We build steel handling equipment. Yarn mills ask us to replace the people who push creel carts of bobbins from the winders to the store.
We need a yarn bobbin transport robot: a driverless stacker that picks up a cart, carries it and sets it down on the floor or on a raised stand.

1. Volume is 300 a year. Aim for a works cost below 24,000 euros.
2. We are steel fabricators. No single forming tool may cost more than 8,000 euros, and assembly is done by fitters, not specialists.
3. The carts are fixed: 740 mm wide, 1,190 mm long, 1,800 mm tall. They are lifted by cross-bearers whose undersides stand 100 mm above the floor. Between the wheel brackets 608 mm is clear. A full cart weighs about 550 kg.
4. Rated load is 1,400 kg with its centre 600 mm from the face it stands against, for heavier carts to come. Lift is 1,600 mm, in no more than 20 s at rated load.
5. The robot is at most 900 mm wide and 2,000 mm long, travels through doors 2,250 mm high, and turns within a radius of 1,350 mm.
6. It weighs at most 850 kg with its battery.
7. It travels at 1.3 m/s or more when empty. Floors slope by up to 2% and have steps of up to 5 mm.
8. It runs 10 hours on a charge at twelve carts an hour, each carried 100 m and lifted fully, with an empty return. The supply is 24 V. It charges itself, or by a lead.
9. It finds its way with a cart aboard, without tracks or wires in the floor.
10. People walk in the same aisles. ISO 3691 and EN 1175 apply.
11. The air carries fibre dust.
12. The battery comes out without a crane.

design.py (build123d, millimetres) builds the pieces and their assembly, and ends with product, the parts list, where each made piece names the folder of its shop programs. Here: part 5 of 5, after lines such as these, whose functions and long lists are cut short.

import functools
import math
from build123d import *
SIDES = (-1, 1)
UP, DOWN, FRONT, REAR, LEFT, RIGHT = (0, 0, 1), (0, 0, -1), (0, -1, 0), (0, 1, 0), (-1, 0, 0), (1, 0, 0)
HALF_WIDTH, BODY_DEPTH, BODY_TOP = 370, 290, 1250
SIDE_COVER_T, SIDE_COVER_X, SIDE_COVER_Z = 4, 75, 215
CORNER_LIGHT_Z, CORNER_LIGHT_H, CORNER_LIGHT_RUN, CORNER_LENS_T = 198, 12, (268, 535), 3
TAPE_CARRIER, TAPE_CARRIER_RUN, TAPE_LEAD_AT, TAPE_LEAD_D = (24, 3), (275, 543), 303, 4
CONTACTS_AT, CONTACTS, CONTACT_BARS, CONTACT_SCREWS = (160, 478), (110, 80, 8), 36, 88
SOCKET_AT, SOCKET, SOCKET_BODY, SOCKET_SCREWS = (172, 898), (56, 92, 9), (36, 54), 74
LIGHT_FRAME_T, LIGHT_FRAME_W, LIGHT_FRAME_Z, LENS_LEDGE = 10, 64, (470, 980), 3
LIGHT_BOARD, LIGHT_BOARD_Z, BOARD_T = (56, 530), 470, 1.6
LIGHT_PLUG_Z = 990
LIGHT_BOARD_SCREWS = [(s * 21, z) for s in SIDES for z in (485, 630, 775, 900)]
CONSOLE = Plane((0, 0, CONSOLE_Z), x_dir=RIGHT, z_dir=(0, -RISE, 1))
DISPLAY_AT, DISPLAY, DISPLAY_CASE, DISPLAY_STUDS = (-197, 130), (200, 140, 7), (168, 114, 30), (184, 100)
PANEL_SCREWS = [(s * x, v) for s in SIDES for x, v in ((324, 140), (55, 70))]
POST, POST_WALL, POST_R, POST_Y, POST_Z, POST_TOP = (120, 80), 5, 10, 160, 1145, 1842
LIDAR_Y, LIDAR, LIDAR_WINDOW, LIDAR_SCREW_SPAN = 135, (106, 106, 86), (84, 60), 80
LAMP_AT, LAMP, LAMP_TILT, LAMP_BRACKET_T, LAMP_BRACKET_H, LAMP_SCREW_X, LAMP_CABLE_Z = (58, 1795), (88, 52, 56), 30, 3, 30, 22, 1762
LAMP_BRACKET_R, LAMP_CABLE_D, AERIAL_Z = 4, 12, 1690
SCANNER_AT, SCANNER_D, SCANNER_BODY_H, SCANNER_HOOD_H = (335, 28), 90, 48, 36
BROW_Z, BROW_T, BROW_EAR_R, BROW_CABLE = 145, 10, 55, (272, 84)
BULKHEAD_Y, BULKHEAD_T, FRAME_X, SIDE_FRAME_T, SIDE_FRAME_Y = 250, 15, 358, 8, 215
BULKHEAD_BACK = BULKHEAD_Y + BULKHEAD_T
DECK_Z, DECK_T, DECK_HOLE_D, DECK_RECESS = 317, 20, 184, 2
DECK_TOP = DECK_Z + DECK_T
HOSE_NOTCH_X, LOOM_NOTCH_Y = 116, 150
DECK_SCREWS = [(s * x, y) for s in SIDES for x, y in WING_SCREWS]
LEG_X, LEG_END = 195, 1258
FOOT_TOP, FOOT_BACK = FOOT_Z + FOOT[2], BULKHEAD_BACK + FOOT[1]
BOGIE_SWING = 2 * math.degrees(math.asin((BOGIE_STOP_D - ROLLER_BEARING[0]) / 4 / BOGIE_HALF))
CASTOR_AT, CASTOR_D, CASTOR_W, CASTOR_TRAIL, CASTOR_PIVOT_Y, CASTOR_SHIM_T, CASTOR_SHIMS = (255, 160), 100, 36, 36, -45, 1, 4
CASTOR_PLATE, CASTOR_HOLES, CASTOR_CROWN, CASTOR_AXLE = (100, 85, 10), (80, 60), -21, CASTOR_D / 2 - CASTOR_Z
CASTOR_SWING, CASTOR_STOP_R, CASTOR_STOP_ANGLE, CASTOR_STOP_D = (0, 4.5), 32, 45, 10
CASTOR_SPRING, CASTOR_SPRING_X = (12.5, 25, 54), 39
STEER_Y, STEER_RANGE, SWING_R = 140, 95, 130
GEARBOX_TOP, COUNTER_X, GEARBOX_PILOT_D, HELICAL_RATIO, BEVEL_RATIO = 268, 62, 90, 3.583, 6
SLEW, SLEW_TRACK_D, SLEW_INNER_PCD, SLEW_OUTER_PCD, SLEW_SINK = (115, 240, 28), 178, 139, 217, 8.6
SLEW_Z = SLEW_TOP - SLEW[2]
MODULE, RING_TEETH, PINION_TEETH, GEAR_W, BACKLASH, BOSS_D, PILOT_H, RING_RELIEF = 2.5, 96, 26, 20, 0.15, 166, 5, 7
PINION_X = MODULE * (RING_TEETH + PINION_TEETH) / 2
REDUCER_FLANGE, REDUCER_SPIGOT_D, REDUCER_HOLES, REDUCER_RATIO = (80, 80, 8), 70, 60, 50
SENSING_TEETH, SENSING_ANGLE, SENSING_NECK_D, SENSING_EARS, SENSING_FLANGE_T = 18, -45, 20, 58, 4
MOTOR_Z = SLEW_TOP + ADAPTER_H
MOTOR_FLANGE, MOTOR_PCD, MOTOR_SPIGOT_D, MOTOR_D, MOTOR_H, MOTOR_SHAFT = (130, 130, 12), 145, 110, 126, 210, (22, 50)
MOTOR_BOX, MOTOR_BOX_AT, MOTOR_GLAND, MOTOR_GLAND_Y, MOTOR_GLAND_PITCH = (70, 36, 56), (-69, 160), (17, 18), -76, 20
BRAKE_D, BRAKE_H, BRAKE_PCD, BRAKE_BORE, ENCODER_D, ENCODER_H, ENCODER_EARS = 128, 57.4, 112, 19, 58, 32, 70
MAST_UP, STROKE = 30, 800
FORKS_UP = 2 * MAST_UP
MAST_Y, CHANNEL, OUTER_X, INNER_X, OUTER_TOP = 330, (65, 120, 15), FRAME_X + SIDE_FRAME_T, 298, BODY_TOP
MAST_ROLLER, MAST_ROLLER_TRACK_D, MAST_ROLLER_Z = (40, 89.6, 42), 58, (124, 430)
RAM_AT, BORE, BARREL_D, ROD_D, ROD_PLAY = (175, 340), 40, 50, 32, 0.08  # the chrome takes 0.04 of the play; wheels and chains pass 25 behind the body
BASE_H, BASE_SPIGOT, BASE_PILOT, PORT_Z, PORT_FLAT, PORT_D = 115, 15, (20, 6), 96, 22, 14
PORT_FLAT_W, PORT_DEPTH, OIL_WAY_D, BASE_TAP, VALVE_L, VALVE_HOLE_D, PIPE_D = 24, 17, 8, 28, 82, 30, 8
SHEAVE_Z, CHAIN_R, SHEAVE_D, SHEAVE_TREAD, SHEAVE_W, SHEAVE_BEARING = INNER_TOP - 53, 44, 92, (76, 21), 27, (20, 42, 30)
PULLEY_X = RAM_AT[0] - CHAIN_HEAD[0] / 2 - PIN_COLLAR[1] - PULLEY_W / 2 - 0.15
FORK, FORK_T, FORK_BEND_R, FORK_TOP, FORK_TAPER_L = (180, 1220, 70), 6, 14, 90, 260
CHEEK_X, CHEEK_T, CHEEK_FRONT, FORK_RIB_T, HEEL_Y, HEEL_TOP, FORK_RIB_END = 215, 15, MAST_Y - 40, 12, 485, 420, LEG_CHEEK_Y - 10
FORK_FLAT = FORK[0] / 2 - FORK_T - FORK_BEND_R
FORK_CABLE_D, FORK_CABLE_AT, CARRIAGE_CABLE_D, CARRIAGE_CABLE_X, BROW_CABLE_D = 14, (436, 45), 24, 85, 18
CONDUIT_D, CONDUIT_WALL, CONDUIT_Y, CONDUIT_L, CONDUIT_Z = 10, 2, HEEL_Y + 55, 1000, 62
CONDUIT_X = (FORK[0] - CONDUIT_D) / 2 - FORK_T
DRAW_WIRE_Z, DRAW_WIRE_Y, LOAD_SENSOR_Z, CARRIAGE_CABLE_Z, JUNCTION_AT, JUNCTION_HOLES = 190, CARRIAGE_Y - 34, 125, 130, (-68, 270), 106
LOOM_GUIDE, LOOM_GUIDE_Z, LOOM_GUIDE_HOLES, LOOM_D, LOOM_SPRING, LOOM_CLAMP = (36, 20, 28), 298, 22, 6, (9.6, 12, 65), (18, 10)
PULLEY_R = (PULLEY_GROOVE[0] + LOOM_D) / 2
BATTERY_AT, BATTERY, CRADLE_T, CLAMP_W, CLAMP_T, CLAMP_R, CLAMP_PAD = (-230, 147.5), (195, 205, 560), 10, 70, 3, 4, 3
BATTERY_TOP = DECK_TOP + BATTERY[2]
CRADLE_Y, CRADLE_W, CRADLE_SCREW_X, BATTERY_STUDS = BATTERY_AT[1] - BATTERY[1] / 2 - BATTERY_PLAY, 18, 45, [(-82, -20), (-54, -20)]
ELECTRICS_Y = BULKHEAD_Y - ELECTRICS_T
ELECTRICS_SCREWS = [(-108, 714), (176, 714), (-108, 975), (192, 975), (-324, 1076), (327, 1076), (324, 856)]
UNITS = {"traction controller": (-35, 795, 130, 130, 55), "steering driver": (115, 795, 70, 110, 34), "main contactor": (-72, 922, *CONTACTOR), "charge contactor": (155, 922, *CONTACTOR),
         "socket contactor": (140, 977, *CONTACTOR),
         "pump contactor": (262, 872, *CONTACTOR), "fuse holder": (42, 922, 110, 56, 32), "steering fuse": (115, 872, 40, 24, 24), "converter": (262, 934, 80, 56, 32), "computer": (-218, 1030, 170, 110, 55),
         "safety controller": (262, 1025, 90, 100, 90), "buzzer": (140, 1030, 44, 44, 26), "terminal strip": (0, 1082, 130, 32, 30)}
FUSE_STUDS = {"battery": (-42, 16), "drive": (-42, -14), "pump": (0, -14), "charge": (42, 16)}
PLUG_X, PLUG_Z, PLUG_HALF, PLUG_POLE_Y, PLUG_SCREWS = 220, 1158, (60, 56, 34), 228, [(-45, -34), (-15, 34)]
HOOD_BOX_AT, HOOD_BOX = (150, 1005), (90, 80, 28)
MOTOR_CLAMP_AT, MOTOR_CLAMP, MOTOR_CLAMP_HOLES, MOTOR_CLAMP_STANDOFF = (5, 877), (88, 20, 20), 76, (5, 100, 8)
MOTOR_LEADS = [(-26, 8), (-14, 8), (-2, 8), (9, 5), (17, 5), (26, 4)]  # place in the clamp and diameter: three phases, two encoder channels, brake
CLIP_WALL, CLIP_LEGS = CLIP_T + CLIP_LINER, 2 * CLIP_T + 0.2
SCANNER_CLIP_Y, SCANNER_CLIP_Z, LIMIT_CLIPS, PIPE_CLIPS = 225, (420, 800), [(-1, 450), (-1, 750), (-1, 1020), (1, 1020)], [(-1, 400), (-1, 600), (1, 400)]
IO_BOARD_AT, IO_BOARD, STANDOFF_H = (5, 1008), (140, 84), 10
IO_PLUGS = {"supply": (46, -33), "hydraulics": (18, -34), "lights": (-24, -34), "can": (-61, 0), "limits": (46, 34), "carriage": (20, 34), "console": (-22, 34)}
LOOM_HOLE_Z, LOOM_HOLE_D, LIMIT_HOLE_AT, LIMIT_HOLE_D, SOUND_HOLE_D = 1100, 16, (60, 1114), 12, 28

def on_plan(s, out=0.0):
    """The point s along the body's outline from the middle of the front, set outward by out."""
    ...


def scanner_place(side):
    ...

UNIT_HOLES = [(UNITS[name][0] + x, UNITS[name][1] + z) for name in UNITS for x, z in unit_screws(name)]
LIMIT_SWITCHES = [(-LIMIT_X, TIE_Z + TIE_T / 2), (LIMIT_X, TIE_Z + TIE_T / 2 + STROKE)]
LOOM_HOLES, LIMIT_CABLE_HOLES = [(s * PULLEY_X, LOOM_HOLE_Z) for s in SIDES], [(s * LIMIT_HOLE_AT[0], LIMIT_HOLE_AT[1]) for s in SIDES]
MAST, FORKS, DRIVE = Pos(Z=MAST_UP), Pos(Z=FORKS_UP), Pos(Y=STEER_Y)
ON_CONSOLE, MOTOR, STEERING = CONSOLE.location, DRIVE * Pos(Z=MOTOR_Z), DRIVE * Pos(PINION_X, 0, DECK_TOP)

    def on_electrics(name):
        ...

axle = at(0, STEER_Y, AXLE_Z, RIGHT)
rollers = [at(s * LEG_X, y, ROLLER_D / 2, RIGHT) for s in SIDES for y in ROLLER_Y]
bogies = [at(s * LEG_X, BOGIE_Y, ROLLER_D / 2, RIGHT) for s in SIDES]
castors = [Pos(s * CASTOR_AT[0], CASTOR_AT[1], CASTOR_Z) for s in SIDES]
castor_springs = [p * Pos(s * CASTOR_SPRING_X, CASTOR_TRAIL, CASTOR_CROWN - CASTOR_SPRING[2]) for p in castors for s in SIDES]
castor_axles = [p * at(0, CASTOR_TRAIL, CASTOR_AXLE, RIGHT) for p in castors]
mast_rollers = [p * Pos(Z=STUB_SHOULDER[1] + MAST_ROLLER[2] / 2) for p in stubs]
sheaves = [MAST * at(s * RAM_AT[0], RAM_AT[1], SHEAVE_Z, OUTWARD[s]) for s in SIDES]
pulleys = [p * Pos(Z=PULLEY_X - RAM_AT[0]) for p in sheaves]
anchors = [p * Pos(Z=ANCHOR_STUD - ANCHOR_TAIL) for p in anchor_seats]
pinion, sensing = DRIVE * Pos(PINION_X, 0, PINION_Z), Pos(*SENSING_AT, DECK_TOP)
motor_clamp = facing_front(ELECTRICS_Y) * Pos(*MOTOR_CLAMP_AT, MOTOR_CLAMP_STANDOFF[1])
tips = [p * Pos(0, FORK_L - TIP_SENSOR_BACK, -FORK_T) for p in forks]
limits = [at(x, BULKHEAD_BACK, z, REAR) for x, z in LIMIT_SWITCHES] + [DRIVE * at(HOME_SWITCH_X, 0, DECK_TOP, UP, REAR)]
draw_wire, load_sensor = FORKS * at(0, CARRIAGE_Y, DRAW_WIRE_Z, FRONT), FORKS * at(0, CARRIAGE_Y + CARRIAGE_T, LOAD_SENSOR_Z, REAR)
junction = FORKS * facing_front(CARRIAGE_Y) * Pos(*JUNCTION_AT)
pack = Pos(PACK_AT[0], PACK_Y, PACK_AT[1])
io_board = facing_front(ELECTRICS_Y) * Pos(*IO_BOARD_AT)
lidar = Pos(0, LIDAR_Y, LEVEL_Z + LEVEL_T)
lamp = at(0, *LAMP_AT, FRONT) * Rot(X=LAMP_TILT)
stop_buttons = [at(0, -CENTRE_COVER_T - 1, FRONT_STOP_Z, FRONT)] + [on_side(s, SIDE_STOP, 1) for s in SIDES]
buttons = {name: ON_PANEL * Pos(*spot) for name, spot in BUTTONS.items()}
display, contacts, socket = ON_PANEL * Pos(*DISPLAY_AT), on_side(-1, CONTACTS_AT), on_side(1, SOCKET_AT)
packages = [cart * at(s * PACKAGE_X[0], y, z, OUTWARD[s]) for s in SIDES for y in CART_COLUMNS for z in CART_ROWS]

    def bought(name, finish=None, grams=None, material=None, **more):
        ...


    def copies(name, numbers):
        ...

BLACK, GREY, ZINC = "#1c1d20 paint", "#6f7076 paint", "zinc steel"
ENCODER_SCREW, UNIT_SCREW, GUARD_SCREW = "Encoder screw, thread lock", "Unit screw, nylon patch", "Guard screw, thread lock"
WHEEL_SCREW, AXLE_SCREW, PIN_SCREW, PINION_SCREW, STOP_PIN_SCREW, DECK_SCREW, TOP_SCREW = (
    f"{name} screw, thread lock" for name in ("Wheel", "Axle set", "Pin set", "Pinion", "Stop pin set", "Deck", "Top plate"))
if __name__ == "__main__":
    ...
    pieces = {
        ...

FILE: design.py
        **{name: bought(size) for size, names in {
            "ISO4762 M3x6": ["Board screw"], "ISO4762 M4x8": [ENCODER_SCREW, UNIT_SCREW], "ISO4762 M4x16": ["Limit switch screw", "Steering encoder screw"],
            "ISO4762 M5x8": ["Clip screw"], "ISO4762 M5x12": ["Carriage sensor screw", "Junction box screw", "Lidar screw", "Socket screw"], "ISO4762 M5x50": ["Rod keeper screw"],
            "ISO4762 M6x25": ["Steering motor screw", "Cradle screw"],
            "ISO4762 M5x16": ["Scanner screw"], "ISO4762 M5x30": ["Cable clamp screw"], "ISO4762 M5x35": ["Loom guide screw"], "ISO4762 M6x16": ["Electrics plate screw", "Pump flange screw"], "ISO4762 M6x30": ["Levelling screw"], "ISO4762 M6x70": ["Brake screw"],
            "ISO4762 M8x12": ["Clamp screw"], "ISO4762 M8x20": ["Power pack screw", "Post screw", PINION_SCREW], "ISO4762 M8x25": ["Motor screw", "Castor screw", TOP_SCREW], "ISO4762 M10x25": [DECK_SCREW],
            "ISO4762 M8x35": ["Slewing bearing screw"], "ISO4762 M8x90": ["Drive unit screw"], "ISO10642 M10x70": ["Cylinder screw"], "ISO4762 M12x16": ["Steering stop screw"], "ISO4762 M12x25": [WHEEL_SCREW],
            "ISO7380 M5x8": ["Lamp bracket screw"], "ISO7380 M5x10": ["Contact screw"], "ISO7380 M5x12": ["Panel screw", "Tank screw"], "ISO7380 M6x12": ["Hood screw", GUARD_SCREW, "Lamp screw"], "ISO10642 M4x12": ["Tip sensor screw"],
            "ISO4026 M6x8": [STOP_PIN_SCREW], "ISO4026 M6x12": [PIN_SCREW], "ISO4026 M8x12": [AXLE_SCREW], "TAPPING 2.9x9.5": ["Light board screw"], "ISO4032 M4": ["Screen nut"], "ISO4032 M8": ["Terminal nut"],
            "ISO4035 M6": ["Levelling lock nut"], "ISO4032 M12": ["Anchor nut", "Anchor lock nut"]}.items() for name in names},
        "Creel cart": bought("creel cart with 24 pegs", "#4a3c2c paint", 110000, "steel", prop=True),
        "Yarn package": bought("glass-fibre yarn package on a card tube", "#c4d2c4 plastic", 18000, "glass fibre", inside="#6a4a2c plastic", prop=True),
    }
    for name, piece in pieces.items():
        if "bought" not in piece:
            piece["folder"] = name.lower().replace(" ", "_")

    GUIDES = [f"{on} roller {k}" for on in ("mast", "carriage") for k in range(1, 5)]
    bodies = {
        "frame": ["Bulkhead-1"],
        "drive unit": ["Slewing bearing inner ring-1", "Ring gear-1", "Gearbox housing-1", "Gearbox wheel bearing-1", "Gearbox end bearing-1", "Motor adapter-1", *copies("Drive unit screw", 8),
                       "Steering stop pin-1", f"{STOP_PIN_SCREW}-1", "Traction motor housing-1", "Traction stator-1", *copies("Traction motor bearing", 2), *copies("Motor screw", 4), "Brake body-1", *copies("Brake screw", 3),
                       "Brake flange-1", "Traction encoder-1", *copies(ENCODER_SCREW, 2)],
        "drive wheel": ["Gearbox output-1", "Drive wheel rim-1", "Drive tyre-1", *copies(WHEEL_SCREW, 5)],
        "countershaft": ["Gearbox countershaft-1"],
        "traction rotor": ["Traction rotor-1", "Gearbox input-1", "Motor key-1", "Brake key-1", "Brake disc-1"],
        "steering pinion": ["Steering reducer output-1", "Steering pinion-1", "Pinion key-1", "Pinion washer-1", f"{PINION_SCREW}-1"],
        "encoder pinion": ["Encoder pinion-1"],
        "steering rotor": ["Steering rotor-1"],
        "inner mast": ["Mast tie-1", "Top plate-1", *copies(TOP_SCREW, 8), *copies("Top plate pin", 4),
                       *[c for n in ("Stub axle", "Mast roller inner ring", "Mast roller circlip", "Thrust pad") for c in copies(n, 4)],
                       *[c for n in ("Inner channel", "Piston", "Piston seal", "Seal retainer", "Piston circlip", "Piston guide ring", "Piston rod", "Chain head", "Chain wheel bearing inner ring", "Chain wheel pin",
                                     PIN_SCREW, "Pin circlip", "Pulley circlip", "Spherical washer", "Conical seat washer", "Rod keeper screw") for c in copies(n, 2)]],
        "carriage": ["Carriage plate-1", "Draw-wire encoder-1", "Load sensor-1", "Junction box-1", *copies("Junction box screw", 2), *copies("Anchor nut", range(5, 9)),
                     *[c for n in ("Chain anchor", "Anchor lock nut", "Anchor split pin") for c in copies(n, (3, 4))],
                     *[c for n in ("Stub axle", "Mast roller inner ring", "Mast roller circlip", "Thrust pad") for c in copies(n, range(5, 9))],
                     *[c for n in ("Carriage cheek", "Anchor lug", "Fork", "Heel plate", "Fork tip", "Fork nose", "Fork conduit", "Fork tip sensor", "Fork grommet", "Loom guide", "Loom spring", "Loom clamp") for c in copies(n, 2)],
                     *[c for n in ("Fork rib", "Heel rib", "Tip sensor screw", "Carriage sensor screw", "Loom guide screw") for c in copies(n, 4)],
                     *copies("Carriage grommet", 2),
                     "Creel cart-1", *copies("Yarn package", len(packages))],  # the cart only lies on the forks, and stands on its own wheels when they are right down
        **{name: [f"Mast roller-{k}"] for k, name in enumerate(GUIDES, 1)},
        **{f"chain wheel {k}": [f"Chain wheel-{k}", f"Chain wheel bearing outer ring-{k}"] for k in (1, 2)},
        **{f"cable pulley {k}": [f"Cable pulley-{k}"] for k in (1, 2)},
        **{f"load roller {k}": [f"Load roller hub-{k}", f"Load roller tyre-{k}", *copies("Roller bearing outer ring", (2 * k - 1, 2 * k))] for k in range(1, 5)},
        **{f"bogie {k}": [*[c for n in ("Bogie rocker", "Bogie bush", "Roller axle", "Roller spacer") for c in copies(n, (2 * k - 1, 2 * k))],
                          *[c for n in ("Roller bearing inner ring", "Roller shim", AXLE_SCREW) for c in copies(n, range(4 * k - 3, 4 * k + 1))]] for k in (1, 2)},
        **{f"castor fork {k}": [f"Castor fork-{k}", *copies("Castor spring", (2 * k - 1, 2 * k))] for k in (1, 2)},
        **{f"castor arm {k}": [f"Castor arm-{k}"] for k in (1, 2)},
        **{f"castor wheel {k}": [f"Castor wheel-{k}"] for k in (1, 2)},
    }

    def hinge(name, on, place, axis, moves=None, **more):
        return {"name": name, "type": "hinge", "on": on, "moves": moves or name, "at": list(place.position), "axis": axis, **more}

    TRAVEL = [-MAST_UP, STROKE - MAST_UP]
    joints = [
        hinge("steering", "frame", DRIVE * Pos(Z=SLEW_Z + SLEW[2] / 2), UP, "drive unit", range=[-STEER_RANGE, STEER_RANGE]),
        hinge("traction", "drive unit", axle, RIGHT, "drive wheel"),
        hinge("countershaft", "drive unit", DRIVE * Pos(COUNTER_X, 0, 215), UP),
        hinge("traction rotor", "drive unit", MOTOR * Pos(Z=MOTOR_H / 2), UP),
        hinge("steering pinion", "frame", STEERING, UP),
        hinge("steering rotor", "frame", STEERING * Pos(Z=130), UP),
        hinge("encoder pinion", "frame", sensing, UP),
        # Both slides run on rollers, picked by size to suit the channels; the thrust pads take the side load
        {"name": "lift", "type": "slide", "on": "frame", "moves": "inner mast", "at": [0, MAST_Y, MAST_UP + sum(MAST_ROLLER_Z) / 2], "axis": UP, "range": TRAVEL},
        {"name": "forks", "type": "slide", "on": "inner mast", "moves": "carriage", "at": [0, MAST_Y, FORKS_UP + sum(MAST_ROLLER_Z) / 2], "axis": UP, "range": TRAVEL},
        *[hinge(name, "inner mast" if k < 4 else "carriage", mast_rollers[k], RIGHT) for k, name in enumerate(GUIDES)],
        *[hinge(f"{name} {k}", "inner mast", p, RIGHT) for name, places in (("chain wheel", sheaves), ("cable pulley", pulleys)) for k, p in enumerate(places, 1)],
        *[hinge(f"bogie {k}", "frame", p, RIGHT, range=[-BOGIE_SWING, BOGIE_SWING], holds_by="load") for k, p in enumerate(bogies, 1)],
        *[hinge(f"load roller {k}", f"bogie {(k + 1) // 2}", p, RIGHT) for k, p in enumerate(rollers, 1)],
        *[hinge(f"castor fork {k}", "frame", p, UP) for k, p in enumerate(castors, 1)],
        *[hinge(f"castor arm {k}", f"castor fork {k}", p * Pos(0, CASTOR_PIVOT_Y, CASTOR_AXLE), RIGHT, range=list(CASTOR_SWING), holds_by="load") for k, p in enumerate(castors, 1)],
        *[hinge(f"castor wheel {k}", f"castor arm {k}", p, RIGHT) for k, p in enumerate(castor_axles, 1)],
    ]

    def joined(how, *pairs):
        return [[a, b, how] for a, b in pairs]

    # MAG welds: fillets in the corners and round the stub axles' collars; flush seams and the legs' roots are bevelled and welded through, and the roots' toes ground. Bevels and beads are not drawn
    # At each heel the feet of heel ribs and heel plate, and the first 120 of the fork ribs, are bevelled and welded through to the fork, and the toes ground
    # Each outer channel has two open seams over its whole height: a bevelled one to the side frame, dressed flush for the cover, and at its flange's tip a fillet of 4 over the packer's edge. The wings are welded from below, on a jig
    joins = joined(
        "weld", *[("Bulkhead-1", c) for c in ("Foot bar-1", "Brow plate-1", "Top shelf-1", "Post shelf-1")], ("Front skirt-1", "Base guard-1"), ("Front skirt-1", "Brow plate-1"),
        *[pair for k in (1, 2) for pair in (
            *[(f"Side frame-{k}", c) for c in ("Bulkhead-1", "Base guard-1", "Brow plate-1", f"Deck wing-{k}", "Top shelf-1", f"Outer channel-{k}")], (f"Deck wing-{k}", "Bulkhead-1"),
            *[(f"Console rib-{k}", c) for c in ("Bulkhead-1", "Post shelf-1", "Console plate-1")],
            (f"Mast packer-{k}", "Bulkhead-1"), (f"Outer channel-{k}", f"Mast packer-{k}"), (f"Outer channel-{k}", "Foot bar-1"), (f"Anchor bracket-{k}", "Bulkhead-1"), (f"Leg bar-{k}", "Foot bar-1"),
            *[(f"Leg cheek-{j}", c) for j in (2 * k - 1, 2 * k) for c in (f"Leg bar-{k}", f"Leg nose-{k}")],
            (f"Inner channel-{k}", "Mast tie-1"), (f"Cylinder base-{k}", f"Cylinder barrel-{k}"),
            *[pair for j in (2 * k - 1, 2 * k) for pair in ((f"Stub axle-{j}", f"Inner channel-{k}"), (f"Stub axle-{j + 4}", f"Carriage cheek-{k}"), (f"Fork rib-{j}", "Carriage plate-1"),
                                                          (f"Fork rib-{j}", f"Fork-{k}"), *[(f"Heel rib-{j}", c) for c in ("Carriage plate-1", f"Fork-{k}", f"Heel plate-{k}")])],
            (f"Fork-{k}", "Carriage plate-1"), (f"Carriage cheek-{k}", "Carriage plate-1"), (f"Anchor lug-{k}", "Carriage plate-1"), (f"Heel plate-{k}", f"Fork-{k}"), (f"Fork nose-{k}", f"Fork-{k}"),
            (f"Fork tip-{k}", f"Fork-{k}"), (f"Fork nose-{k}", f"Fork tip-{k}"), (f"Fork conduit-{k}", f"Fork-{k}"))],
        ("Post-1", "Post flange-1"), ("Post-1", "Head plate-1"), ("Head guard-1", "Head plate-1"))
    # The hood's plastics are bonded with solvent cement; rating plate, LED tapes and clamp pad are self-adhesive
    joins += joined("glue", *[("Centre cover-1", c) for c in ("Left cover-1", "Right cover-1", "Light frame-1", "Badge-1", *copies("Tape carrier", 2), *copies("Corner lens", 2))], ("Strip lens-1", "Light frame-1"),
                    *[(rib, f"{name} cover-1") for rib in copies("Hood rib", 2) for name in ("Left", "Centre", "Right")], ("Round lens-1", "Light frame-1"), ("Rating plate-1", "Left cover-1"),
                    ("Hood terminal box-1", "Right cover-1"), ("Clamp pad-1", "Battery clamp-1"), *zip(copies("Corner LED tape", 2), copies("Tape carrier", 2)))
    joins += joined("press", *zip(copies("Bogie bush", 4), copies("Bogie rocker", 4)), *zip(copies("Chain wheel bearing outer ring", 2), copies("Chain wheel", 2)),
                    *[(f"Roller bearing outer ring-{k}", f"Load roller hub-{(k + 1) // 2}") for k in range(1, 9)],
                    *[(f"Top plate pin-{k}", c) for k in range(1, 5) for c in ("Top plate-1", f"Inner channel-{(k + 1) // 2}")])
    # Circlips are spread with pliers and spring into their grooves
    joins += joined("snap", *zip(copies("Mast roller circlip", 8), copies("Stub axle", 8)),
                    *[pair for clip, seat in (("Pin circlip", "Chain wheel pin"), ("Pulley circlip", "Chain wheel pin"), ("Piston circlip", "Piston")) for pair in zip(copies(clip, 2), copies(seat, 2))])
    # The battery stands in its cradle with a little play, under the padded clamp
    joins += joined("rests", ("Battery-1", "Deck-1"), *[("Creel cart-1", c) for c in copies("Fork", 2)], *[(c, "Creel cart-1") for c in copies("Yarn package", len(packages))])

    def put(names, way=None, travel=None, **more):
        step = {"put": [names] if isinstance(names, str) else list(names), **more}
        return {**step, "from": way, "travel": travel} if way else step

    def group(name, *steps):
        return {"group": name, "steps": list(steps)}

    NORMAL, UNDER = tuple(CONSOLE.z_dir), tuple(-CONSOLE.z_dir)
    LEFT_RIGHT = ((1, LEFT, RIGHT), (2, RIGHT, LEFT))

    def guide_rollers(first):
        """Rollers, circlips and thrust pads on the four stub axles from that number on."""
        return [step for k, out, _ in LEFT_RIGHT for pair in [(first + 2 * k - 2, first + 2 * k - 1)] for step in (
            *[put([f"Mast roller inner ring-{j}", f"Mast roller-{j}"], out, 40) for j in pair], put(copies("Mast roller circlip", pair), out, 20), put(copies("Thrust pad", pair), out, 30))]

    def clips(name, numbers, way, travel):
        return [put([f"{name} clip-{k}", f"{name} clip liner-{k}"], way, travel) for k in numbers]

    order = [
        # chassis weldment
        put("Bulkhead-1"), put("Foot bar-1", REAR, 50), put(copies("Deck wing", 2), FRONT, 260), put("Brow plate-1", FRONT, 50), put("Side frame-1", LEFT, 50), put("Side frame-2", RIGHT, 50),
        put("Base guard-1", DOWN, 50), put("Front skirt-1", FRONT, 50), put(copies("Console rib", 2), FRONT, 50), put("Post shelf-1", FRONT, 220),
        put("Console plate-1", NORMAL, 50), put("Top shelf-1", UP, 50), put(copies("Anchor bracket", 2), REAR, 50), put(copies("Mast packer", 2), REAR, 120), put(copies("Outer channel", 2), REAR, 120),
        put(copies("Leg bar", 2), REAR, 50), put(copies("Leg cheek", 4), UP, 80), put(copies("Leg nose", 2), REAR, 50),
        # load rollers and castors
        *[group(f"load roller {k}", put([f"Load roller hub-{k}", f"Load roller tyre-{k}"]), put([f"Roller bearing inner ring-{2 * k - 1}", f"Roller bearing outer ring-{2 * k - 1}"], LEFT, 30),
                put(f"Roller spacer-{k}", RIGHT, 70), put([f"Roller bearing inner ring-{2 * k}", f"Roller bearing outer ring-{2 * k}"], RIGHT, 30)) for k in range(1, 5)],
        *[step for k in range(1, 5) for step in (group(f"rocker {k}", put(f"Bogie rocker-{k}"), put(f"Bogie bush-{k}", RIGHT, 30)), put(f"@rocker {k}", UP, 80))],
        *[put(f"Bogie pin-{k}", out, 150) for k, out, _ in LEFT_RIGHT], *[put(f"@load roller {k}", UP, 100) for k in range(1, 5)],
        put(copies("Roller shim", 8), UP, 80), put(copies("Roller axle", (1, 2)), LEFT, 150), put(copies("Roller axle", (3, 4)), RIGHT, 150), put(copies(AXLE_SCREW, 12), UP, 40),
        *[put(copies("Castor shim", (k, k + CASTOR_SHIMS)), DOWN, 150) for k in range(CASTOR_SHIMS, 0, -1)],
        *[put([f"Castor plate-{k}", f"Castor fork-{k}", f"Castor arm-{k}", *copies("Castor spring", (2 * k - 1, 2 * k)), f"Castor wheel-{k}"], DOWN, 150) for k in (1, 2)], put(copies("Castor screw", 8), UP, 40),
        # steering and traction
        put("Deck-1", FRONT, 280), put(copies(DECK_SCREW, len(DECK_SCREWS)), UP, 40),
        *clips("Pipe", range(1, 4), FRONT, 280), put(copies("Clip screw", (5, 6, 7)), FRONT, 280),
        put(["Slewing bearing outer ring-1", "Slewing bearing inner ring-1"], DOWN, 330), put(copies("Slewing bearing screw", 12), DOWN, 60),
        group("steering motor", put(["Steering motor housing-1", "Steering stator-1", "Steering rotor-1", "Steering reducer output-1"]), put("Pinion key-1", RIGHT, 20)),
        put("@steering motor", path=[[0, 0, 80], [0, -220, 0]]), put(copies("Steering motor screw", 4), path=[[0, 0, 240], [0, -200, 0]]), put("Steering pinion-1", path=[[0, 0, -55], [0, -200, 0]]),
        put("Pinion washer-1", DOWN, 290), put(f"{PINION_SCREW}-1", DOWN, 300), put(["Steering encoder-1", "Encoder pinion-1"], FRONT, 80), put(copies("Steering encoder screw", 2), UP, 70),
        group("gearbox", put(["Gearbox housing-1", "Gearbox input-1", "Gearbox countershaft-1", "Gearbox output-1", "Gearbox wheel bearing-1", "Gearbox end bearing-1"]),
              put(["Drive wheel rim-1", "Drive tyre-1"], LEFT, 160), put(copies(WHEEL_SCREW, 5), LEFT, 80), put("Ring gear-1", UP, 100)),
        put("@gearbox", DOWN, 360), group("adapter", put("Motor adapter-1"), put("Steering stop pin-1", LEFT, 30), put(f"{STOP_PIN_SCREW}-1", UP, 20)), put("@adapter", path=[[0, 0, 85], [0, -260, 0]]),
        put(copies("Drive unit screw", 8), UP, 110), put(copies("Steering stop screw", 2), path=[[0, 0, 80], [0, -260, 0]]), put("Limit switch-3", UP, 30), put(copies("Limit switch screw", (5, 6)), UP, 30),
        group("traction motor", put(["Traction motor housing-1", "Traction stator-1", "Traction rotor-1", *copies("Traction motor bearing", 2)]), put(["Motor key-1", "Brake key-1"], RIGHT, 20)),
        put("@traction motor", path=[[0, 0, 70], [0, -260, 0]]), put(copies("Motor screw", 4), path=[[0, 0, 310], [0, -220, 0]]),
        put("Brake flange-1", UP, 90), put("Brake disc-1", UP, 90), put("Brake body-1", UP, 90), put(copies("Brake screw", 3), UP, 80),
        put("Traction encoder-1", UP, 40), put(copies(ENCODER_SCREW, 2), UP, 40), put("Gear guard-1", REAR, 40), put(copies(GUARD_SCREW, 4), REAR, 30),
        # mast, cylinders and carriage
        put(copies("Limit switch", 2), REAR, 40), put(copies("Limit switch screw", 4), REAR, 40), put("Wire eye-1", UP, 30), *clips("Limit cable", range(1, 5), REAR, 30), put(copies("Clip screw", 4), REAR, 30),
        group("inner mast", put("Mast tie-1"), put(copies("Inner channel", 2), UP, 50),
              *[put(copies("Stub axle", (2 * k - 1, 2 * k)), out, 40) for k, out, _ in LEFT_RIGHT], *guide_rollers(1)),
        put("@inner mast", UP, 1250),
        *[step for k in (1, 2) for step in (
            group(f"piston {k}", put(f"Piston-{k}"), put(f"Piston seal-{k}", DOWN, 30), put(f"Seal retainer-{k}", DOWN, 20), put(f"Piston circlip-{k}", DOWN, 20), put(f"Piston guide ring-{k}", UP, 30), put(f"Piston rod-{k}", UP, 40)),
            group(f"gland {k}", put(f"Cylinder gland-{k}"), put(f"Rod guide ring-{k}", UP, 40), put(f"Rod wiper-{k}", UP, 20)),
            group(f"cylinder {k}", put(f"Cylinder base-{k}"), put(f"Cylinder barrel-{k}", UP, 30), put(f"@piston {k}", UP, 940), put(f"@gland {k}", UP, 180)),
            put(f"@cylinder {k}", UP, 1250))],
        put(copies("Cylinder screw", 2), DOWN, 80), put(copies("Burst valve", 2), FRONT, 90), put(copies("Cylinder breather", 2), LEFT, 15),
        put(copies("Spherical washer", 2), UP, 40), put(copies("Conical seat washer", 2), UP, 40), put(copies("Loom gland", 2), REAR, 30),
        *[step for k, out, inward in LEFT_RIGHT for step in (
            group(f"chain wheel {k}", put(f"Chain wheel-{k}"), put([f"Chain wheel bearing inner ring-{k}", f"Chain wheel bearing outer ring-{k}"], out, 40)),
            group(f"chain head {k}", put(f"Chain head-{k}"), put(f"@chain wheel {k}", UP, 110), put(f"Chain wheel pin-{k}", inward, 80), put(f"Pin circlip-{k}", out, 20),
                  put(f"{PIN_SCREW}-{k}", REAR, 30), put(f"Cable pulley-{k}", inward, 30), put(f"Pulley circlip-{k}", inward, 20)))],
        put(copies("Anchor nut", (1, 3)), UP, 30), put(copies("Chain anchor", 2), UP, 100),
        *[put(nut, path=[[0, 0, -40], [60 * inward[0], 0, 0], [0, 120, 0]]) for k, _, inward in LEFT_RIGHT for nut in (f"Anchor nut-{2 * k}", f"Anchor lock nut-{k}")],
        put(copies("Anchor split pin", 2), in_place="opened"),
        *[group(f"fork {k}", put(f"Fork-{k}"), put(f"Fork conduit-{k}", DOWN, 60), put(copies("Fork rib", (2 * k - 1, 2 * k)), DOWN, 80), put(f"Fork tip-{k}", REAR, 30), put(f"Fork nose-{k}", DOWN, 50)) for k in (1, 2)],
        group("carriage", put("Carriage plate-1"), put(copies("Carriage cheek", 2), FRONT, 50), put(copies("Anchor lug", 2), FRONT, 50), put("@fork 1", REAR, 50), put("@fork 2", REAR, 50),
              put(copies("Heel rib", 4), REAR, 50), put(copies("Heel plate", 2), REAR, 50), *[put(copies("Stub axle", (2 * k + 3, 2 * k + 4)), out, 40) for k, out, _ in LEFT_RIGHT], *guide_rollers(5),
              put(copies("Fork tip sensor", 2), DOWN, 60), put(copies("Tip sensor screw", 4), UP, 30), put("Draw-wire encoder-1", FRONT, 40), put(copies("Carriage sensor screw", 2), FRONT, 70),
              put("Junction box-1", FRONT, 40), put(copies("Junction box screw", 2), FRONT, 40), put("Load sensor-1", REAR, 40), put(copies("Carriage sensor screw", (3, 4)), REAR, 60),
              *[put(f"Fork grommet-{k}", inward, 30) for k, _, inward in LEFT_RIGHT], put(copies("Carriage grommet", 2), FRONT, 40),
              *[put([f"Loom {name}-{k}" for name in ("guide", "spring", "clamp")], FRONT, 40) for k in (1, 2)], put(copies("Loom guide screw", 4), FRONT, 50),
              put(copies("Anchor nut", (5, 7)), UP, 30), put(copies("Chain anchor", (3, 4)), UP, 100), put(copies("Anchor nut", (6, 8)), DOWN, 40),
              put(copies("Anchor lock nut", (3, 4)), DOWN, 40), put(copies("Anchor split pin", (3, 4)), in_place="opened")),
        put("@carriage", UP, 1250), put("@chain head 1", UP, 150), put("@chain head 2", UP, 150), put(copies("Rod keeper screw", 2), REAR, 70),
        put("Top plate-1", UP, 40), put(copies("Top plate pin", 4), UP, 40), put(copies(TOP_SCREW, 8), UP, 40), put(copies("Lifting eye", 2), UP, 40),
        # hydraulics and electrics
        *[step for k, _, inward in LEFT_RIGHT for step in (*clips("Scanner cable", (2 * k - 1, 2 * k), inward, 30), put(copies("Clip screw", (2 * k + 6, 2 * k + 7)), inward, 30))],
        *[put([f"{name} socket-1", f"{name} plug-1"], path=[[0, -20, 0], [0, 0, -60], [0, -260, 0]]) for name in ("Battery", "Hood")], put(copies("Socket screw", 4), FRONT, 60),
        put(copies("Loom grommet", 2), FRONT, 40), put(copies("Scanner grommet", 2), UP, 30), put("Electrics plate-1", FRONT, 280), put(copies("Electrics plate screw", len(ELECTRICS_SCREWS)), FRONT, 40),
        put([f"{name}-1" for name in ("Traction controller", "Steering driver", "Main contactor", "Pump contactor", "Charge contactor", "Socket contactor", "Fuse holder", "Steering fuse holder", "Converter",
                                      "Navigation computer", "Safety controller", "Buzzer", "Terminal strip")], FRONT, 280),
        put(copies(UNIT_SCREW, len(UNIT_HOLES)), FRONT, 100), put(copies("Board standoff", 6), FRONT, 30), put("IO board-1", FRONT, 260), put(copies("Board screw", 6), FRONT, 30),
        put(copies("Clamp standoff", 2), FRONT, 100), put("Motor cable clamp-1", FRONT, 150), put(copies("Cable clamp screw", 2), FRONT, 50),
        group("power pack", put(["Pump block-1", "Pump motor-1", "Oil tank-1"]), *[put(f"Tank screw-{k}", way, 30) for k, way in enumerate((LEFT, RIGHT, REAR), 1)],
              put(copies("Pump flange screw", 4), UP, 220)),
        put("@power pack", FRONT, 280), put(copies("Power pack screw", 4), FRONT, 160),
        put("Battery-1", FRONT, 280), put("Battery cradle-1", FRONT, 100), put(copies("Cradle screw", 2), UP, 40),
        group("battery clamp", put("Battery clamp-1"), put("Clamp pad-1", DOWN, 40)), put("@battery clamp", FRONT, 260), put(copies("Clamp screw", 2), FRONT, 40),
        *[put([f"Safety scanner-{k}", f"Scanner window-{k}", f"Scanner display-{k}"], (s * math.sqrt(0.5), -math.sqrt(0.5), 0), 140) for k, s in enumerate(SIDES, 1)], put(copies("Scanner screw", 4), UP, 30),
        # post
        group("lidar", put("Levelling plate-1"), put(["Lidar-1", "Lidar window-1", "Lidar cap-1"], UP, 30), put(copies("Lidar screw", 4), DOWN, 30)),
        group("post", put("Post flange-1"), put("Post-1", UP, 30), put("Head plate-1", UP, 30), put("Head guard-1", UP, 30)), put("@post", UP, 150), put(copies("Post screw", 4), UP, 120),
        put("Head grommet-1", UP, 120), put("Lamp grommet-1", FRONT, 20), put(copies("Levelling spring", 3), UP, 110), put("@lidar", UP, 120), put(copies("Levelling screw", 3), UP, 120),
        put(copies("Levelling lock nut", 3), DOWN, 20), put("Aerial-1", RIGHT, 30),
        put("Lamp bracket-1", FRONT, 90), put(copies("Lamp bracket screw", 2), FRONT, 90), put(["Blue spot lamp-1", "Blue lamp lens-1"], FRONT, 90), put("Lamp screw-1", LEFT, 30), put("Lamp screw-2", RIGHT, 30),
        # hood and console
        group("hood", put("Centre cover-1"), put(["Left cover-1", "Right cover-1", "Light frame-1"], REAR, 310), put(copies("Hood rib", 2), REAR, 310), put(["Strip lens-1", "Round lens-1", "Badge-1", "Front stop ring-1"], FRONT, 20),
              put("Light board-1", REAR, 30), put(copies("Light board screw", len(LIGHT_BOARD_SCREWS)), REAR, 30),
              put(["Emergency stop button-1", "Emergency stop head-1"], FRONT, 60), put("Button nut-1", REAR, 60),
              *[step for k, out, inward in LEFT_RIGHT for step in (
                  put(f"Tape carrier-{k}", (inward[0] * math.sqrt(0.5), math.sqrt(0.5), 0), 40),
                  *[put(f"Corner {name}-{k}", (out[0] * math.sqrt(0.5), -math.sqrt(0.5), 0), 40) for name in ("LED tape", "lens")], put(f"Side stop ring-{k}", out, 20),
                  put([f"Emergency stop button-{k + 1}", f"Emergency stop head-{k + 1}"], out, 60), put(f"Button nut-{k + 1}", inward, 60))],
              put("Rating plate-1", LEFT, 20), put(["Charging contact block-1", *copies("Charging contact bar", 2)], LEFT, 40), put(copies("Contact screw", 2) + copies("Terminal nut", 2), RIGHT, 30),
              put("Charging socket-1", RIGHT, 50), put(copies("Contact screw", (3, 4)), LEFT, 40), put("Hood terminal box-1", LEFT, 40)),
        put("@hood", FRONT, 350), *[put(copies(name, range(3 * k - 2, 3 * k + 1)), out, 30) for k, out, _ in LEFT_RIGHT for name in ("Hood washer", "Hood screw")],
        put("Top cover-1", path=[[0, 0, 60], [0, -260, 0]]),
        group("panel", put("Control panel-1"), put(["Touch screen-1", "Touch screen glass-1"], NORMAL, 50), put(["Start button-1", "Reset button-1", "Mode switch-1", "Key switch-1"], NORMAL, 60),
              put(copies("Screen nut", 4), UNDER, 40), put(copies("Button nut", range(4, 8)), UNDER, 60)),
        put("@panel", path=[[70 * v for v in NORMAL], [0, -260, 0]]), put(copies("Panel screw", len(PANEL_SCREWS)), NORMAL, 30),
        # the load
        group("cart", put("Creel cart-1"), put(copies("Yarn package", len(packages) // 2), LEFT, 300), put(copies("Yarn package", range(len(packages) // 2 + 1, len(packages) + 1)), RIGHT, 300)),
        put("@cart", UP, 200),
    ]

    def cable(d, finish, *run):
        """A cable from corner to corner, bent at 3.5 diameters. A body's name in the run holds for the corners after it."""
        body, stops = "frame", []
        for item in run:
            if isinstance(item, str):
                body = item
            else:
                stops.append((body, item.position if isinstance(item, Location) else Vector(item)))
        legs = [b - a for (_, a), (_, b) in zip(stops, stops[1:])]
        through = [(*stops[0], legs[0])]
        for k, ((body, corner), before, after) in enumerate(zip(stops[1:], legs, legs[1:]), 1):
            room = min(before.length * (0.9 if k == 1 else 0.49), after.length * (0.9 if k == len(legs) - 1 else 0.49))
            back = min(max(3.5 * d * math.tan(math.radians(before.get_angle(after) / 2)), d), room)
            through += [(body, corner - before.normalized() * back, before), (body, corner + after.normalized() * back, after)]
        through.append((*stops[-1], legs[-1]))
        return {"d": d, "finish": finish, "through": [[body, [round(v, 2) for v in point], [round(v, 3) for v in way.normalized()]] for body, point, way in through]}

    def reeved(below, x, radius, above):
        """One cable out of two, led over a wheel on the chain head between them."""
        y, z = RAM_AT[1], SHEAVE_Z + MAST_UP
        wrap = [["inner mast", [x, y - radius * math.cos(a), z + radius * math.sin(a)], [0, math.sin(a), math.cos(a)]] for a in map(math.radians, range(0, 181, 45))]
        return {**below, "through": below["through"] + wrap + above["through"]}

    def terminal(unit, x, z, rise, lead=26):
        """Last corner and end of a cable that meets an electrical unit from the front."""
        face = on_electrics(unit) * Pos(x, z, UNITS[unit][4] + rise)
        return face * Pos(Z=lead), face

    def plug(name, x=0, lead=45):
        pins = io_board * Pos(*IO_PLUGS[name], STANDOFF_H + BOARD_T) * Pos(X=x)
        return pins * Pos(Z=lead), pins

    def computer_socket(k):
        x, top = UNITS["computer"][0] + 26 * (2.5 - k), UNITS["computer"][1] + 59
        return (x, 170, top + 22), (x, ELECTRICS_Y - 24, top + 22), (x, ELECTRICS_Y - 24, top)

    def safety_socket(k, row):
        return terminal("safety controller", 21 * (k - 1.5), 35 * row, 8)

    def stud(unit, x, z, rise=9):
        """End of a cable whose lug lies flat on a stud."""
        return terminal(unit, x, z, rise)[1]

    def strip(k, row, lead=26):
        return terminal("terminal strip", 11 * k, 9 * row, 0, lead)

    def pole(side, z, x):
        """Corner at x and end of a cable that meets the battery's (-1) or the hood's (1) connector."""
        return [(side * end, PLUG_POLE_Y, PLUG_Z + z) for end in (x, PLUG_X + math.copysign(PLUG_HALF[0], x - PLUG_X))]

    def hood_box(y, z, depth=14):
        return HALF_WIDTH - SIDE_COVER_T - depth, HOOD_BOX_AT[0] + y, HOOD_BOX_AT[1] + z

    def round_the_hood(z, start=-1):
        """Inside the hood, under its lower rib, from the left side (-1) or the middle (0) to its terminal box."""
        x, level = hood_box(0, 0)[0], HOOD_BOX_AT[1] + z
        right = [(290, 27, level), (x, 72, level)]
        return [(-a, b, c) for a, b, c in reversed(right) if start] + right + [hood_box(-HOOD_BOX[0] / 2, z)]

    def motor_loop(k, x, y, top):
        """Up through the clamp by the steering axis, and over to a place above the motor: 550 of free cable take the twist."""
        near = (motor_clamp * Pos(MOTOR_LEADS[k][0], 0, MOTOR_CLAMP[2] / 2)).position
        return (near.X, near.Y, near.Z - 28), (near.X, near.Y, near.Z + 12), "drive unit", (near.X, near.Y, top), (x, y, top)

    RED, DARK, ORANGE, SIGNAL, BUS, SAFE = "red rubber", "black rubber", "orange rubber", "grey rubber", "violet rubber", "yellow rubber"
    TOP, LOOP_TOP, GLAND_TOP = SHEAVE_Z - 20, 995, MOTOR_Z + MOTOR_BOX_AT[1] + MOTOR_BOX[2] / 2 + MOTOR_GLAND[1]
    PIPE_Y, LIMIT_CABLE_Y, SCANNER_CABLE_X, LUG_LEVEL = BULKHEAD_Y - PIPE_D / 2 - CLIP_WALL, BULKHEAD_BACK + 2 + CLIP_WALL, FRAME_X - LOOM_D / 2 - CLIP_WALL, BATTERY_TOP + 10
    FUSED = {name: stud("fuse holder", *spot) for name, spot in FUSE_STUDS.items()}
    SWITCHED, MINUS, PUMP_MINUS = stud("main contactor", -15, 0), stud("traction controller", -40, 42), pack * Pos(-25, -30, 244)

    # Rails; the battery's connector, under the control panel, takes them all off the battery (50 mm2)
    #   24 V drive, 200 A fuse, through the main contactor, 35 mm2: traction controller (80 A, 200 A peak); from there a 40 A fuse and 4 mm2: steering driver (20 A, 60 A peak)
    #   24 V pump, 160 A fuse, through the pump contactor and the motor's start contactor, 25 mm2: pump motor (130 A)
    #   24 V control, 10 A fuse, through the isolated converter (6 A), which the key switch turns on: computer, safety controller, IO board, and from these all sensors and lamps
    #   24 V charge, 80 A fuse, 16 mm2, 60 A: through the charge contactor the side contacts, which are dead unless the vehicle stands at its charger;
    #     through the socket contactor the socket, which is dead unless a plug is in: the charger feeds that coil through two of the pilot contacts, so it charges with the key off
    #   returns meet at the traction controller's B- stud, those of converter and charge by way of the pump motor's minus stud; the frame carries no current
    # Drivers and inputs
    #   traction motor: three orange 16 mm2 torsion cores from the traction controller; its brake: that controller's 2 A output; its encoder: one channel there, one to the safety controller
    #   steering motor and its absolute encoder: one hybrid cable to the steering driver; encoder on the ring gear: safety controller; home switch: IO board
    #   pump start contactor and lowering valve: the IO board's two MOSFET outputs, the valve's through a contact of the safety controller; lift limits: IO board
    #   draw-wire encoder: over the right pulley to the safety controller, which limits speed by fork height and steering angle, and picks the scanners' fields
    #   fork tip and load sensors: junction box, over the left pulley to the IO board
    #   three stop buttons, two scanners, reset button and mode switch: safety controller, which drops and watches main, pump and charge contactors, and takes the torque off both drives, so that the brake closes
    #   the socket's other two pilot contacts, which the plug bridges: safety controller, which keeps main and pump contactors open and the brake closed while a lead is plugged in, EN 1175
    #   lidar, touch screen and aerial: computer; lamps, buzzer and start button: IO board, each of whose plugs takes one cable, shared out at the terminal strip; there is no fan
    #   all that the hood carries meets in its terminal box, and is unplugged at the hood's connector under the control panel; cable ties are not drawn
    cables = [
        # leaf chains LH0844, draw wire, and steel oil pipes 8 x 1 to EN 10305-4
        *[reeved(cable(12, "blackened steel", anchors[k] * Pos(Z=26), anchors[k] * Pos(Z=40)), s * RAM_AT[0], CHAIN_R,
                 cable(12, "blackened steel", "carriage", anchors[k + 2] * Pos(Z=60), anchors[k + 2] * Pos(Z=26))) for k, s in enumerate(SIDES)],
        cable(1, "steel", "carriage", (0, DRAW_WIRE_Y, FORKS_UP + DRAW_WIRE_Z - 42), "frame", (0, DRAW_WIRE_Y, FOOT_TOP + 16)),
        *[cable(PIPE_D, ZINC, *[(s * RAM_AT[0], y, FOOT_TOP + PORT_Z) for y in (RAM_AT[1] - PORT_FLAT - VALVE_L, 190)], (s * RAM_AT[0], 190, 235), (s * HOSE_NOTCH_X, PIPE_Y, 250), *way,
                pack * Pos(-140, port, 0), pack * Pos(-76, port, 0))
          for s, port, way in ((-1, -12, [(-HOSE_NOTCH_X, PIPE_Y, 665), (110, PIPE_Y, 665)]), (1, 24, [(HOSE_NOTCH_X, PIPE_Y, 520)]))],
        # power
        *[cable(13, finish, (BATTERY_AT[0] + x, BATTERY_AT[1] + y, LUG_LEVEL), (-rise, PLUG_POLE_Y, LUG_LEVEL), *pole(-1, z, rise)) for finish, (x, y), z, rise in zip((RED, DARK), BATTERY_STUDS, (13, -13), (346, 331))],
        cable(13, RED, *pole(-1, 13, 103)[::-1], (-103, 203, 957), (-28, 203, 957), FUSED["battery"]),
        cable(13, DARK, *pole(-1, -13, 116)[::-1], (-122, PLUG_POLE_Y, 960), (-122, 180, 837), MINUS),
        cable(11, RED, FUSED["drive"], (-30, 184, 915), stud("main contactor", 15, 0)),
        cable(11, RED, SWITCHED, stud("traction controller", -10, 42)),
        cable(5, RED, SWITCHED, (-60, 183, 889), (60, 195, 887), stud("steering fuse", -15, 0, 6)),
        cable(5, RED, *terminal("steering fuse", 15, 0, 8, 32)[::-1], *terminal("steering driver", 4, 38, 10, 20)),
        cable(5, DARK, MINUS, (-68, 184, 769), (70, 184, 769), *terminal("steering driver", -18, -38, 10, 20)),
        cable(10, RED, FUSED["pump"], (110, 186, 886), stud("pump contactor", -15, 0)),
        cable(10, RED, stud("pump contactor", 15, 0), (255, 162, 870), (198, 162, 866), pack * Pos(-74, -13, 212)),
        cable(10, DARK, MINUS, (-50, 181, 783), (164, 181, 783), (168, 145, 846), PUMP_MINUS),
        cable(3.5, RED, *terminal("fuse holder", 42, -14, 0, 42)[::-1], *terminal("converter", -27, -18, 0, 42)),
        cable(3.5, DARK, PUMP_MINUS, (247, 145, 900), *terminal("converter", -18, -8, 0, 40)),
        cable(8, RED, FUSED["charge"], (116, 183, 928), stud("charge contactor", -15, 0)),
        *[cable(8, finish, *pole(1, z, x)[::-1], (x, 205, 1065), *way) for finish, z, x, way in (
            (RED, 21, 106, [(104, 184, 1005), stud("socket contactor", -15, 0)]), (RED, 7, 117, [(116, 166, 1035), (178, 168, 990), stud("charge contactor", 15, 0)]),
            (DARK, -7, 128, [(130, 150, 1030), (205, 145, 925), PUMP_MINUS]))],
        cable(8, RED, stud("charge contactor", -15, 0), stud("socket contactor", 15, 0)),
        cable(4, DARK, *pole(1, -16, 148)[::-1], (172, 205, 1080), (172, 176, 1040), *terminal("socket contactor", 20, 18, 0, 16)),
        # the hood's loom
        *[cable(8, finish, hood_box(HOOD_BOX[0] / 2, -z, 18), (x, PLUG_POLE_Y, HOOD_BOX_AT[1] - z), *pole(1, z, x)) for finish, z, x in ((RED, 21, 351), (RED, 7, 340), (DARK, -7, 329), (SAFE, -21, 318))],
        *[cable(8, finish, contacts * Pos(0, s * CONTACT_BARS / 2, -18), *[(-352, CONTACTS_AT[0] + 22 * s, z) for z in (CONTACTS_AT[1] + 20 * s + 25, HOOD_BOX_AT[1] + level)], *round_the_hood(level))
          for finish, s, level in ((RED, -1, 14), (DARK, 1, 23))],
        *[cable(8, finish, socket * Pos(9 * s, 20, -30), hood_box(SOCKET_AT[0] - HOOD_BOX_AT[0] + 9 * s, -HOOD_BOX[1] / 2, 24)) for finish, s in ((RED, -1), (DARK, 1))],
        cable(5, SAFE, socket * Pos(0, 0, -28), socket * Pos(0, 0, -46), (HALF_WIDTH - 46, SOCKET_AT[0], 975), hood_box(SOCKET_AT[0] - HOOD_BOX_AT[0], -15, HOOD_BOX[2])),
        cable(5, SAFE, stop_buttons[0] * Pos(Z=-44), stop_buttons[0] * Pos(Z=-66), (60, 50, 1050), (150, 27, HOOD_BOX_AT[1] + 37), *round_the_hood(37, 0)),
        cable(5, SAFE, stop_buttons[1] * Pos(Z=-44), stop_buttons[1] * Pos(Z=-64), (-307, 172, HOOD_BOX_AT[1] + 31), (-352, 125, HOOD_BOX_AT[1] + 31), *round_the_hood(31)),
        cable(5, SAFE, stop_buttons[2] * Pos(Z=-44), stop_buttons[2] * Pos(Z=-62), (318, 172, 1070), hood_box(22, 30, HOOD_BOX[2])),
        cable(4, SIGNAL, *[(0, LIGHT_FRAME_T + BOARD_T + y, LIGHT_PLUG_Z) for y in (0, 28)], *round_the_hood(-12, 0)),
        *[cable(3, SIGNAL, *[(*on_plan(s * TAPE_LEAD_AT, -k), CORNER_LIGHT_Z) for k in (0, 18)], *[(*on_plan(s * CORNER_LIGHT_RUN[0], -7), z) for z in (270, HOOD_BOX_AT[1] + level)], *round_the_hood(level, 0)[s > 0:])
          for s, level in ((-1, 6), (1, -24))],
        # drive unit
        *[cable(8, ORANGE, terminal("traction controller", 24 * k, -42, 12)[1], (24 * k - 35, 134, 775), *motor_loop(k + 1, MOTOR_GLAND_PITCH * k, STEER_Y + MOTOR_GLAND_Y, LOOP_TOP),
                (MOTOR_GLAND_PITCH * k, STEER_Y + MOTOR_GLAND_Y, GLAND_TOP)) for k in (-1, 0, 1)],
        *[cable(5, finish, *start, *motor_loop(k, x, 73, LOOP_TOP - 10), *[(x, y, MOTOR_Z + MOTOR_H + BRAKE_H + 18) for y in (73, 113)]) for finish, k, x, start in (
            (SIGNAL, 3, -5, terminal("traction controller", 45, 22, 10, 40)[::-1]), (SAFE, 4, 4, [*safety_socket(1, 0)[::-1], (150, 120, 930), (95, 174, 797), (34, 172, 797), (22, 134, 800)]))],
        cable(4, DARK, *terminal("traction controller", 52, 32, 10, 20)[::-1], (33, 148, 830), *motor_loop(5, 13, 74, LOOP_TOP - 10), (13, 74, 700), (20, 90, MOTOR_Z + MOTOR_H + BRAKE_H)),
        cable(9, ORANGE, *terminal("steering driver", 10, -38, 10, 55)[::-1], (PINION_X, STEER_Y, 660), STEERING * Pos(Z=223)),
        # control supply and bus
        cable(5, DARK, *terminal("converter", -27, 18, 0, 56)[::-1], (110, 156, 968), *plug("supply", 0, 60)),
        cable(5, DARK, *terminal("converter", 0, 15, 0, 78)[::-1], *terminal("safety controller", -31.5, -35, 8, 14)),
        cable(5, DARK, *terminal("converter", -18, 18, 0, 50)[::-1], (150, 160, 1015), (-130, 160, 1015), *computer_socket(0)),
        cable(5, BUS, *computer_socket(1)[::-1], (-140, 170, 940), (-100, 172, 800), (-40, 172, 802), terminal("traction controller", 20, 8, 10)[1]),
        cable(5, BUS, terminal("traction controller", 52, 16, 10)[1], (45, 174, 814), *terminal("steering driver", -18, 38, 10)),
        cable(5, BUS, *terminal("steering driver", -8, 38, 10)[::-1], (70, 174, 940), (-20, 180, 1000), *plug("can")),
        cable(5, BUS, *[Pos(*BATTERY_AT, BATTERY_TOP) * Pos(68, 45, z) for z in (12, 40)], (-170, 170, 975), *computer_socket(1)),
        # safety circuit
        cable(5, SAFE, *safety_socket(2, -1)[::-1], (190, 150, 962), (90, 181, 962), (-30, 181, 958), terminal("main contactor", 10, 18, 0)[1]),
        *[cable(5, SAFE, *safety_socket(2, -1)[::-1], *terminal(f"{name} contactor", x, 18, 0, 55)) for name, x in (("pump", 20), ("charge", 0))],
        cable(5, SAFE, *safety_socket(1, -1)[::-1], (170, 115, 900), *terminal("steering driver", 18, 38, 10, 40)),
        cable(5, SAFE, *safety_socket(1, -1)[::-1], (150, 130, 900), (90, 174, 856), (35, 174, 850), terminal("traction controller", 40, 39, 10)[1]),
        cable(5, BUS, *safety_socket(0, 1)[::-1], (-140, 125, 1060), *computer_socket(2)),
        cable(6, SAFE, *pole(1, -21, 136)[::-1], (150, 120, 1110), *safety_socket(2, 1)),
        cable(5, SAFE, sensing * Pos(Z=48), sensing * Pos(Z=110), (185, 50, 560), (185, 60, 960), *safety_socket(2, 0)),
        *[cable(LOOM_D, SAFE, scanner_place(s) * Pos(-SCANNER_D / 2, 0, -26), *[(s * BROW_CABLE[0], BROW_CABLE[1], z) for z in (BROW_Z - 26, 210)],
                *[(s * 345, LOOM_NOTCH_Y + 8, z) for z in (DECK_Z - DECK_T - 40, DECK_TOP + 18)], *[(s * SCANNER_CABLE_X, SCANNER_CLIP_Y, z) for z in (390, 840)], *way)
          for s, way in ((-1, [(-345, 244, 890), (-300, 236, 940), (-270, 140, 1000), (-120, 125, 1030), *safety_socket(0, 0)]), (1, [(330, 205, 850), (315, 120, 900), *safety_socket(3, -1)]))],
        # mast and carriage: a gland grips each loom, and a spring under its guide keeps it taut as the chains wear
        *[reeved(cable(LOOM_D, DARK, *start, (s * PULLEY_X, RAM_AT[1] - PULLEY_R, LOOM_HOLE_Z), (s * PULLEY_X, RAM_AT[1] - PULLEY_R, TOP - 12)), s * PULLEY_X, PULLEY_R,
                 cable(LOOM_D, DARK, "carriage", *[(s * PULLEY_X, RAM_AT[1] + PULLEY_R, FORKS_UP + z) for z in (LOOM_GUIDE_Z + 20, low)], *end))
          for s, start, low, end in ((-1, [*plug("carriage")[::-1], (-110, 178, 1045), (-PULLEY_X, 178, LOOM_HOLE_Z)], 160, [junction * Pos(-33, -110, 11), junction * Pos(-33, -28, 11)]),
                                     (1, [*safety_socket(1, 1)[::-1], (PULLEY_X, 135, LOOM_HOLE_Z)], 130, [draw_wire * Pos(100, -60, 36), draw_wire * Pos(90, 0, 30), draw_wire * Pos(56, 0, 30)]))],
        *[cable(4, SIGNAL, "carriage", junction * Pos(11 + 22 * s, -28, 11), junction * Pos(11 + 22 * s, -50, 11), *[FORKS * Pos(p) for p in (
            *way, (s * CARRIAGE_CABLE_X, 378, CARRIAGE_CABLE_Z - 3), (s * CARRIAGE_CABLE_X, FORK_CABLE_AT[0], CARRIAGE_CABLE_Z - 3), (s * CARRIAGE_CABLE_X, *FORK_CABLE_AT), (s * (LEG_X - FORK_FLAT - 3), *FORK_CABLE_AT),
            *[(s * (LEG_X - CONDUIT_X), y, CONDUIT_Z) for y in (CONDUIT_Y - 15, CONDUIT_Y + CONDUIT_L + 15)])], tip * Pos(0, -45, -11), tip * Pos(0, -15, -11))
          for s, tip, way in zip(SIDES, tips, ([], [(JUNCTION_AT[0] + 30, 380, CARRIAGE_CABLE_Z - 3)]))],
        cable(4, SIGNAL, "carriage", junction * Pos(11, -28, 11), junction * Pos(11, -60, 11), *[(3 - CARRIAGE_CABLE_X, y, FORKS_UP + CARRIAGE_CABLE_Z + 3) for y in (378, 438)], (-17, 438, FORKS_UP + LOAD_SENSOR_Z)),
        *[cable(4, SIGNAL, (x, LIMIT_CABLE_Y, z + 10), (x, LIMIT_CABLE_Y, 1045), *[(hole_x, y, hole_z) for y in (283, 188)], *strip(s * 5, 0)) for s, (x, z), (hole_x, hole_z) in zip(SIDES, LIMIT_SWITCHES, LIMIT_CABLE_HOLES)],
        cable(4, SIGNAL, limits[2] * Pos(20, 0, 6), limits[2] * Pos(65, 0, 6), (-129, 230, 500), (-129, 238, 900), (-145, 180, 960), (-105, 186, 1073), *strip(-4, -1)),
        cable(5, SIGNAL, pack * Pos(-15, -107, 0), pack * Pos(-15, -130, 0), (257, 50, 940), *safety_socket(3, 0)),
        cable(5, SIGNAL, *safety_socket(3, 0)[::-1], (200, 105, 1045), *strip(4, -1, 60)),
        cable(4, SIGNAL, pack * Pos(-94, 18, 160), pack * Pos(-112, 18, 160), (170, 215, 860), (200, 215, 900), (190, 170, 1050), *strip(3, 1, 45)),

        *[cable(5, SIGNAL, *strip(k, -1, lead - 18)[::-1], *plug(name, 0, lead)) for name, k, lead in (("limits", 2, 40), ("hydraulics", 0, 40), ("lights", -3, 40))],
        # post, console and lights
        cable(7, BUS, lidar * Pos(0, POST_Y - LIDAR_Y, 0), (0, POST_Y, 1065), (-150, POST_Y, 1065), *computer_socket(3)),
        cable(3, DARK, (POST[0] / 2 - 8, POST_Y, AERIAL_Z), (10, POST_Y + 6, AERIAL_Z), (10, POST_Y + 6, 1055), (-200, POST_Y + 6, 1055), *computer_socket(4)),
        cable(4, DARK, lamp * Pos(0, -LAMP[1] / 2, -14), (0, 93, LAMP_CABLE_Z), (0, POST_Y - 12, LAMP_CABLE_Z), (-11, POST_Y - 12, 1160), *strip(-1, 1, 66)),
        cable(6, BUS, display * Pos(Z=-DISPLAY_CASE[2]), display * Pos(Z=-65), (-283, 135, 1115), *computer_socket(5)),
        *[cable(3.5, SIGNAL, buttons[name] * Pos(Z=-44), buttons[name] * Pos(Z=-66), *way) for name, way in (
            ("start", [(100, 110, 1045), *plug("console", 0, 90)]), ("key", [(320, 100, 1040), *terminal("converter", 27, 15, 0, 100)]), ("mode", safety_socket(3, 1)), ("reset", safety_socket(3, 1)))],
        cable(4, SIGNAL, *terminal("buzzer", 10, 14, 0, 36)[::-1], *strip(1, 0, 36)),
        cable(4, SIGNAL, *pole(1, -25, 142)[::-1], (125, 180, 1125), (105, 180, 1075), (70, 180, 1075), *strip(2, 1, 30)),
    ]

    product = {
        "name": "Driverless stacker robot for yarn bobbin carts",
        "yearly": 300,
        "pieces": pieces, "bodies": bodies, "joints": joints, "joins": joins, "order": order, "cables": cables,
        "stops": [{"joint": "lift", "at": TRAVEL[0], "between": ["Piston-1", "Cylinder base-1"]}, {"joint": "lift", "at": TRAVEL[1], "between": ["Piston-1", "Cylinder gland-1"]},
                  {"joint": "forks", "at": TRAVEL[0], "between": ["Carriage cheek-1", "Mast tie-1"]}, {"joint": "forks", "at": TRAVEL[1], "between": ["Carriage cheek-1", "Top plate-1"]},
                  *[{"joint": f"bogie {k}", "at": s * BOGIE_SWING, "between": [f"Roller axle-{2 * k}", f"Leg cheek-{2 * k}"]} for k in (1, 2) for s in SIDES],
                  *[{"joint": f"castor arm {k}", "at": end, "between": [f"Castor arm-{k}", f"Castor fork-{k}"]} for k in (1, 2) for end in CASTOR_SWING]],
        "springs": [{"copy": f"Castor spring-{k}", "from": [f"castor arm {(k + 1) // 2}", list(p.position)], "to": [f"castor fork {(k + 1) // 2}", list((p * Pos(Z=CASTOR_SPRING[2])).position)]}
                    for k, p in enumerate(castor_springs, 1)],
        "couples": [
            {"follows": "steering pinion", "drive": "steering", "ratio": -RING_TEETH / PINION_TEETH, "between": ["Steering pinion-1", "Ring gear-1"]},
            {"follows": "encoder pinion", "drive": "steering", "ratio": -RING_TEETH / SENSING_TEETH, "between": ["Encoder pinion-1", "Ring gear-1"]},
            {"follows": "steering rotor", "drive": "steering pinion", "ratio": REDUCER_RATIO, "between": ["Steering rotor-1", "Steering reducer output-1"], "unit": True},
            {"follows": "countershaft", "drive": "traction", "ratio": BEVEL_RATIO, "between": ["Gearbox countershaft-1", "Gearbox output-1"], "unit": True},
            {"follows": "traction rotor", "drive": "countershaft", "ratio": -HELICAL_RATIO, "between": ["Gearbox input-1", "Gearbox countershaft-1"], "unit": True},
            {"follows": "forks", "drive": "lift", "ratio": 1, "cable": True},
        ],
        "drives": [
            {"joint": "traction", "by": ["Traction stator-1", "Traction rotor-1"], "rated": 105, "peak": 280, "speed": 750, "brake": True},
            {"joint": "steering", "by": ["Steering stator-1", "Steering rotor-1"], "rated": 200, "peak": 500, "speed": 80, "brake": False},
            {"joint": "lift", "by": ["Cylinder barrel-1", "Piston rod-1"], "rated": 32000, "peak": 40000, "speed": 50, "brake": True},
        ],
        "tools": [{"on": "Fork-1", "at": [0, HEEL_Y + FORK_T + 600, FORKS_UP + FORK_TOP], "payload_kg": 1400}],
        "rolls": {"along": FRONT, "driven_by": "traction",
                  "wheels": [["traction", "Drive tyre-1"], *[[f"load roller {k}", f"Load roller tyre-{k}"] for k in range(1, 5)], *[[f"castor wheel {k}", f"Castor wheel-{k}"] for k in (1, 2)]]},
        "show": [{"move": {"traction": 400}, "seconds": 1.5}, {"move": {"steering": 90}, "seconds": 0.8}, {"move": {"steering": -30}, "seconds": 0.8}, {"move": {"steering": 0, "lift": 450}, "seconds": 1.6},
                 {"move": {"traction": 0}, "seconds": 1.2}, {"move": {"lift": 0}, "seconds": 1.2}],
        "carries": [{"on": copies("Fork", 2), "newtons": 13700}],
        "spec": {"grams": 680000, "volts": 24, "run_hours": 10, "loads": [{"in": name, "bar": 160} for name in copies("Cylinder barrel", 2)]},
    }
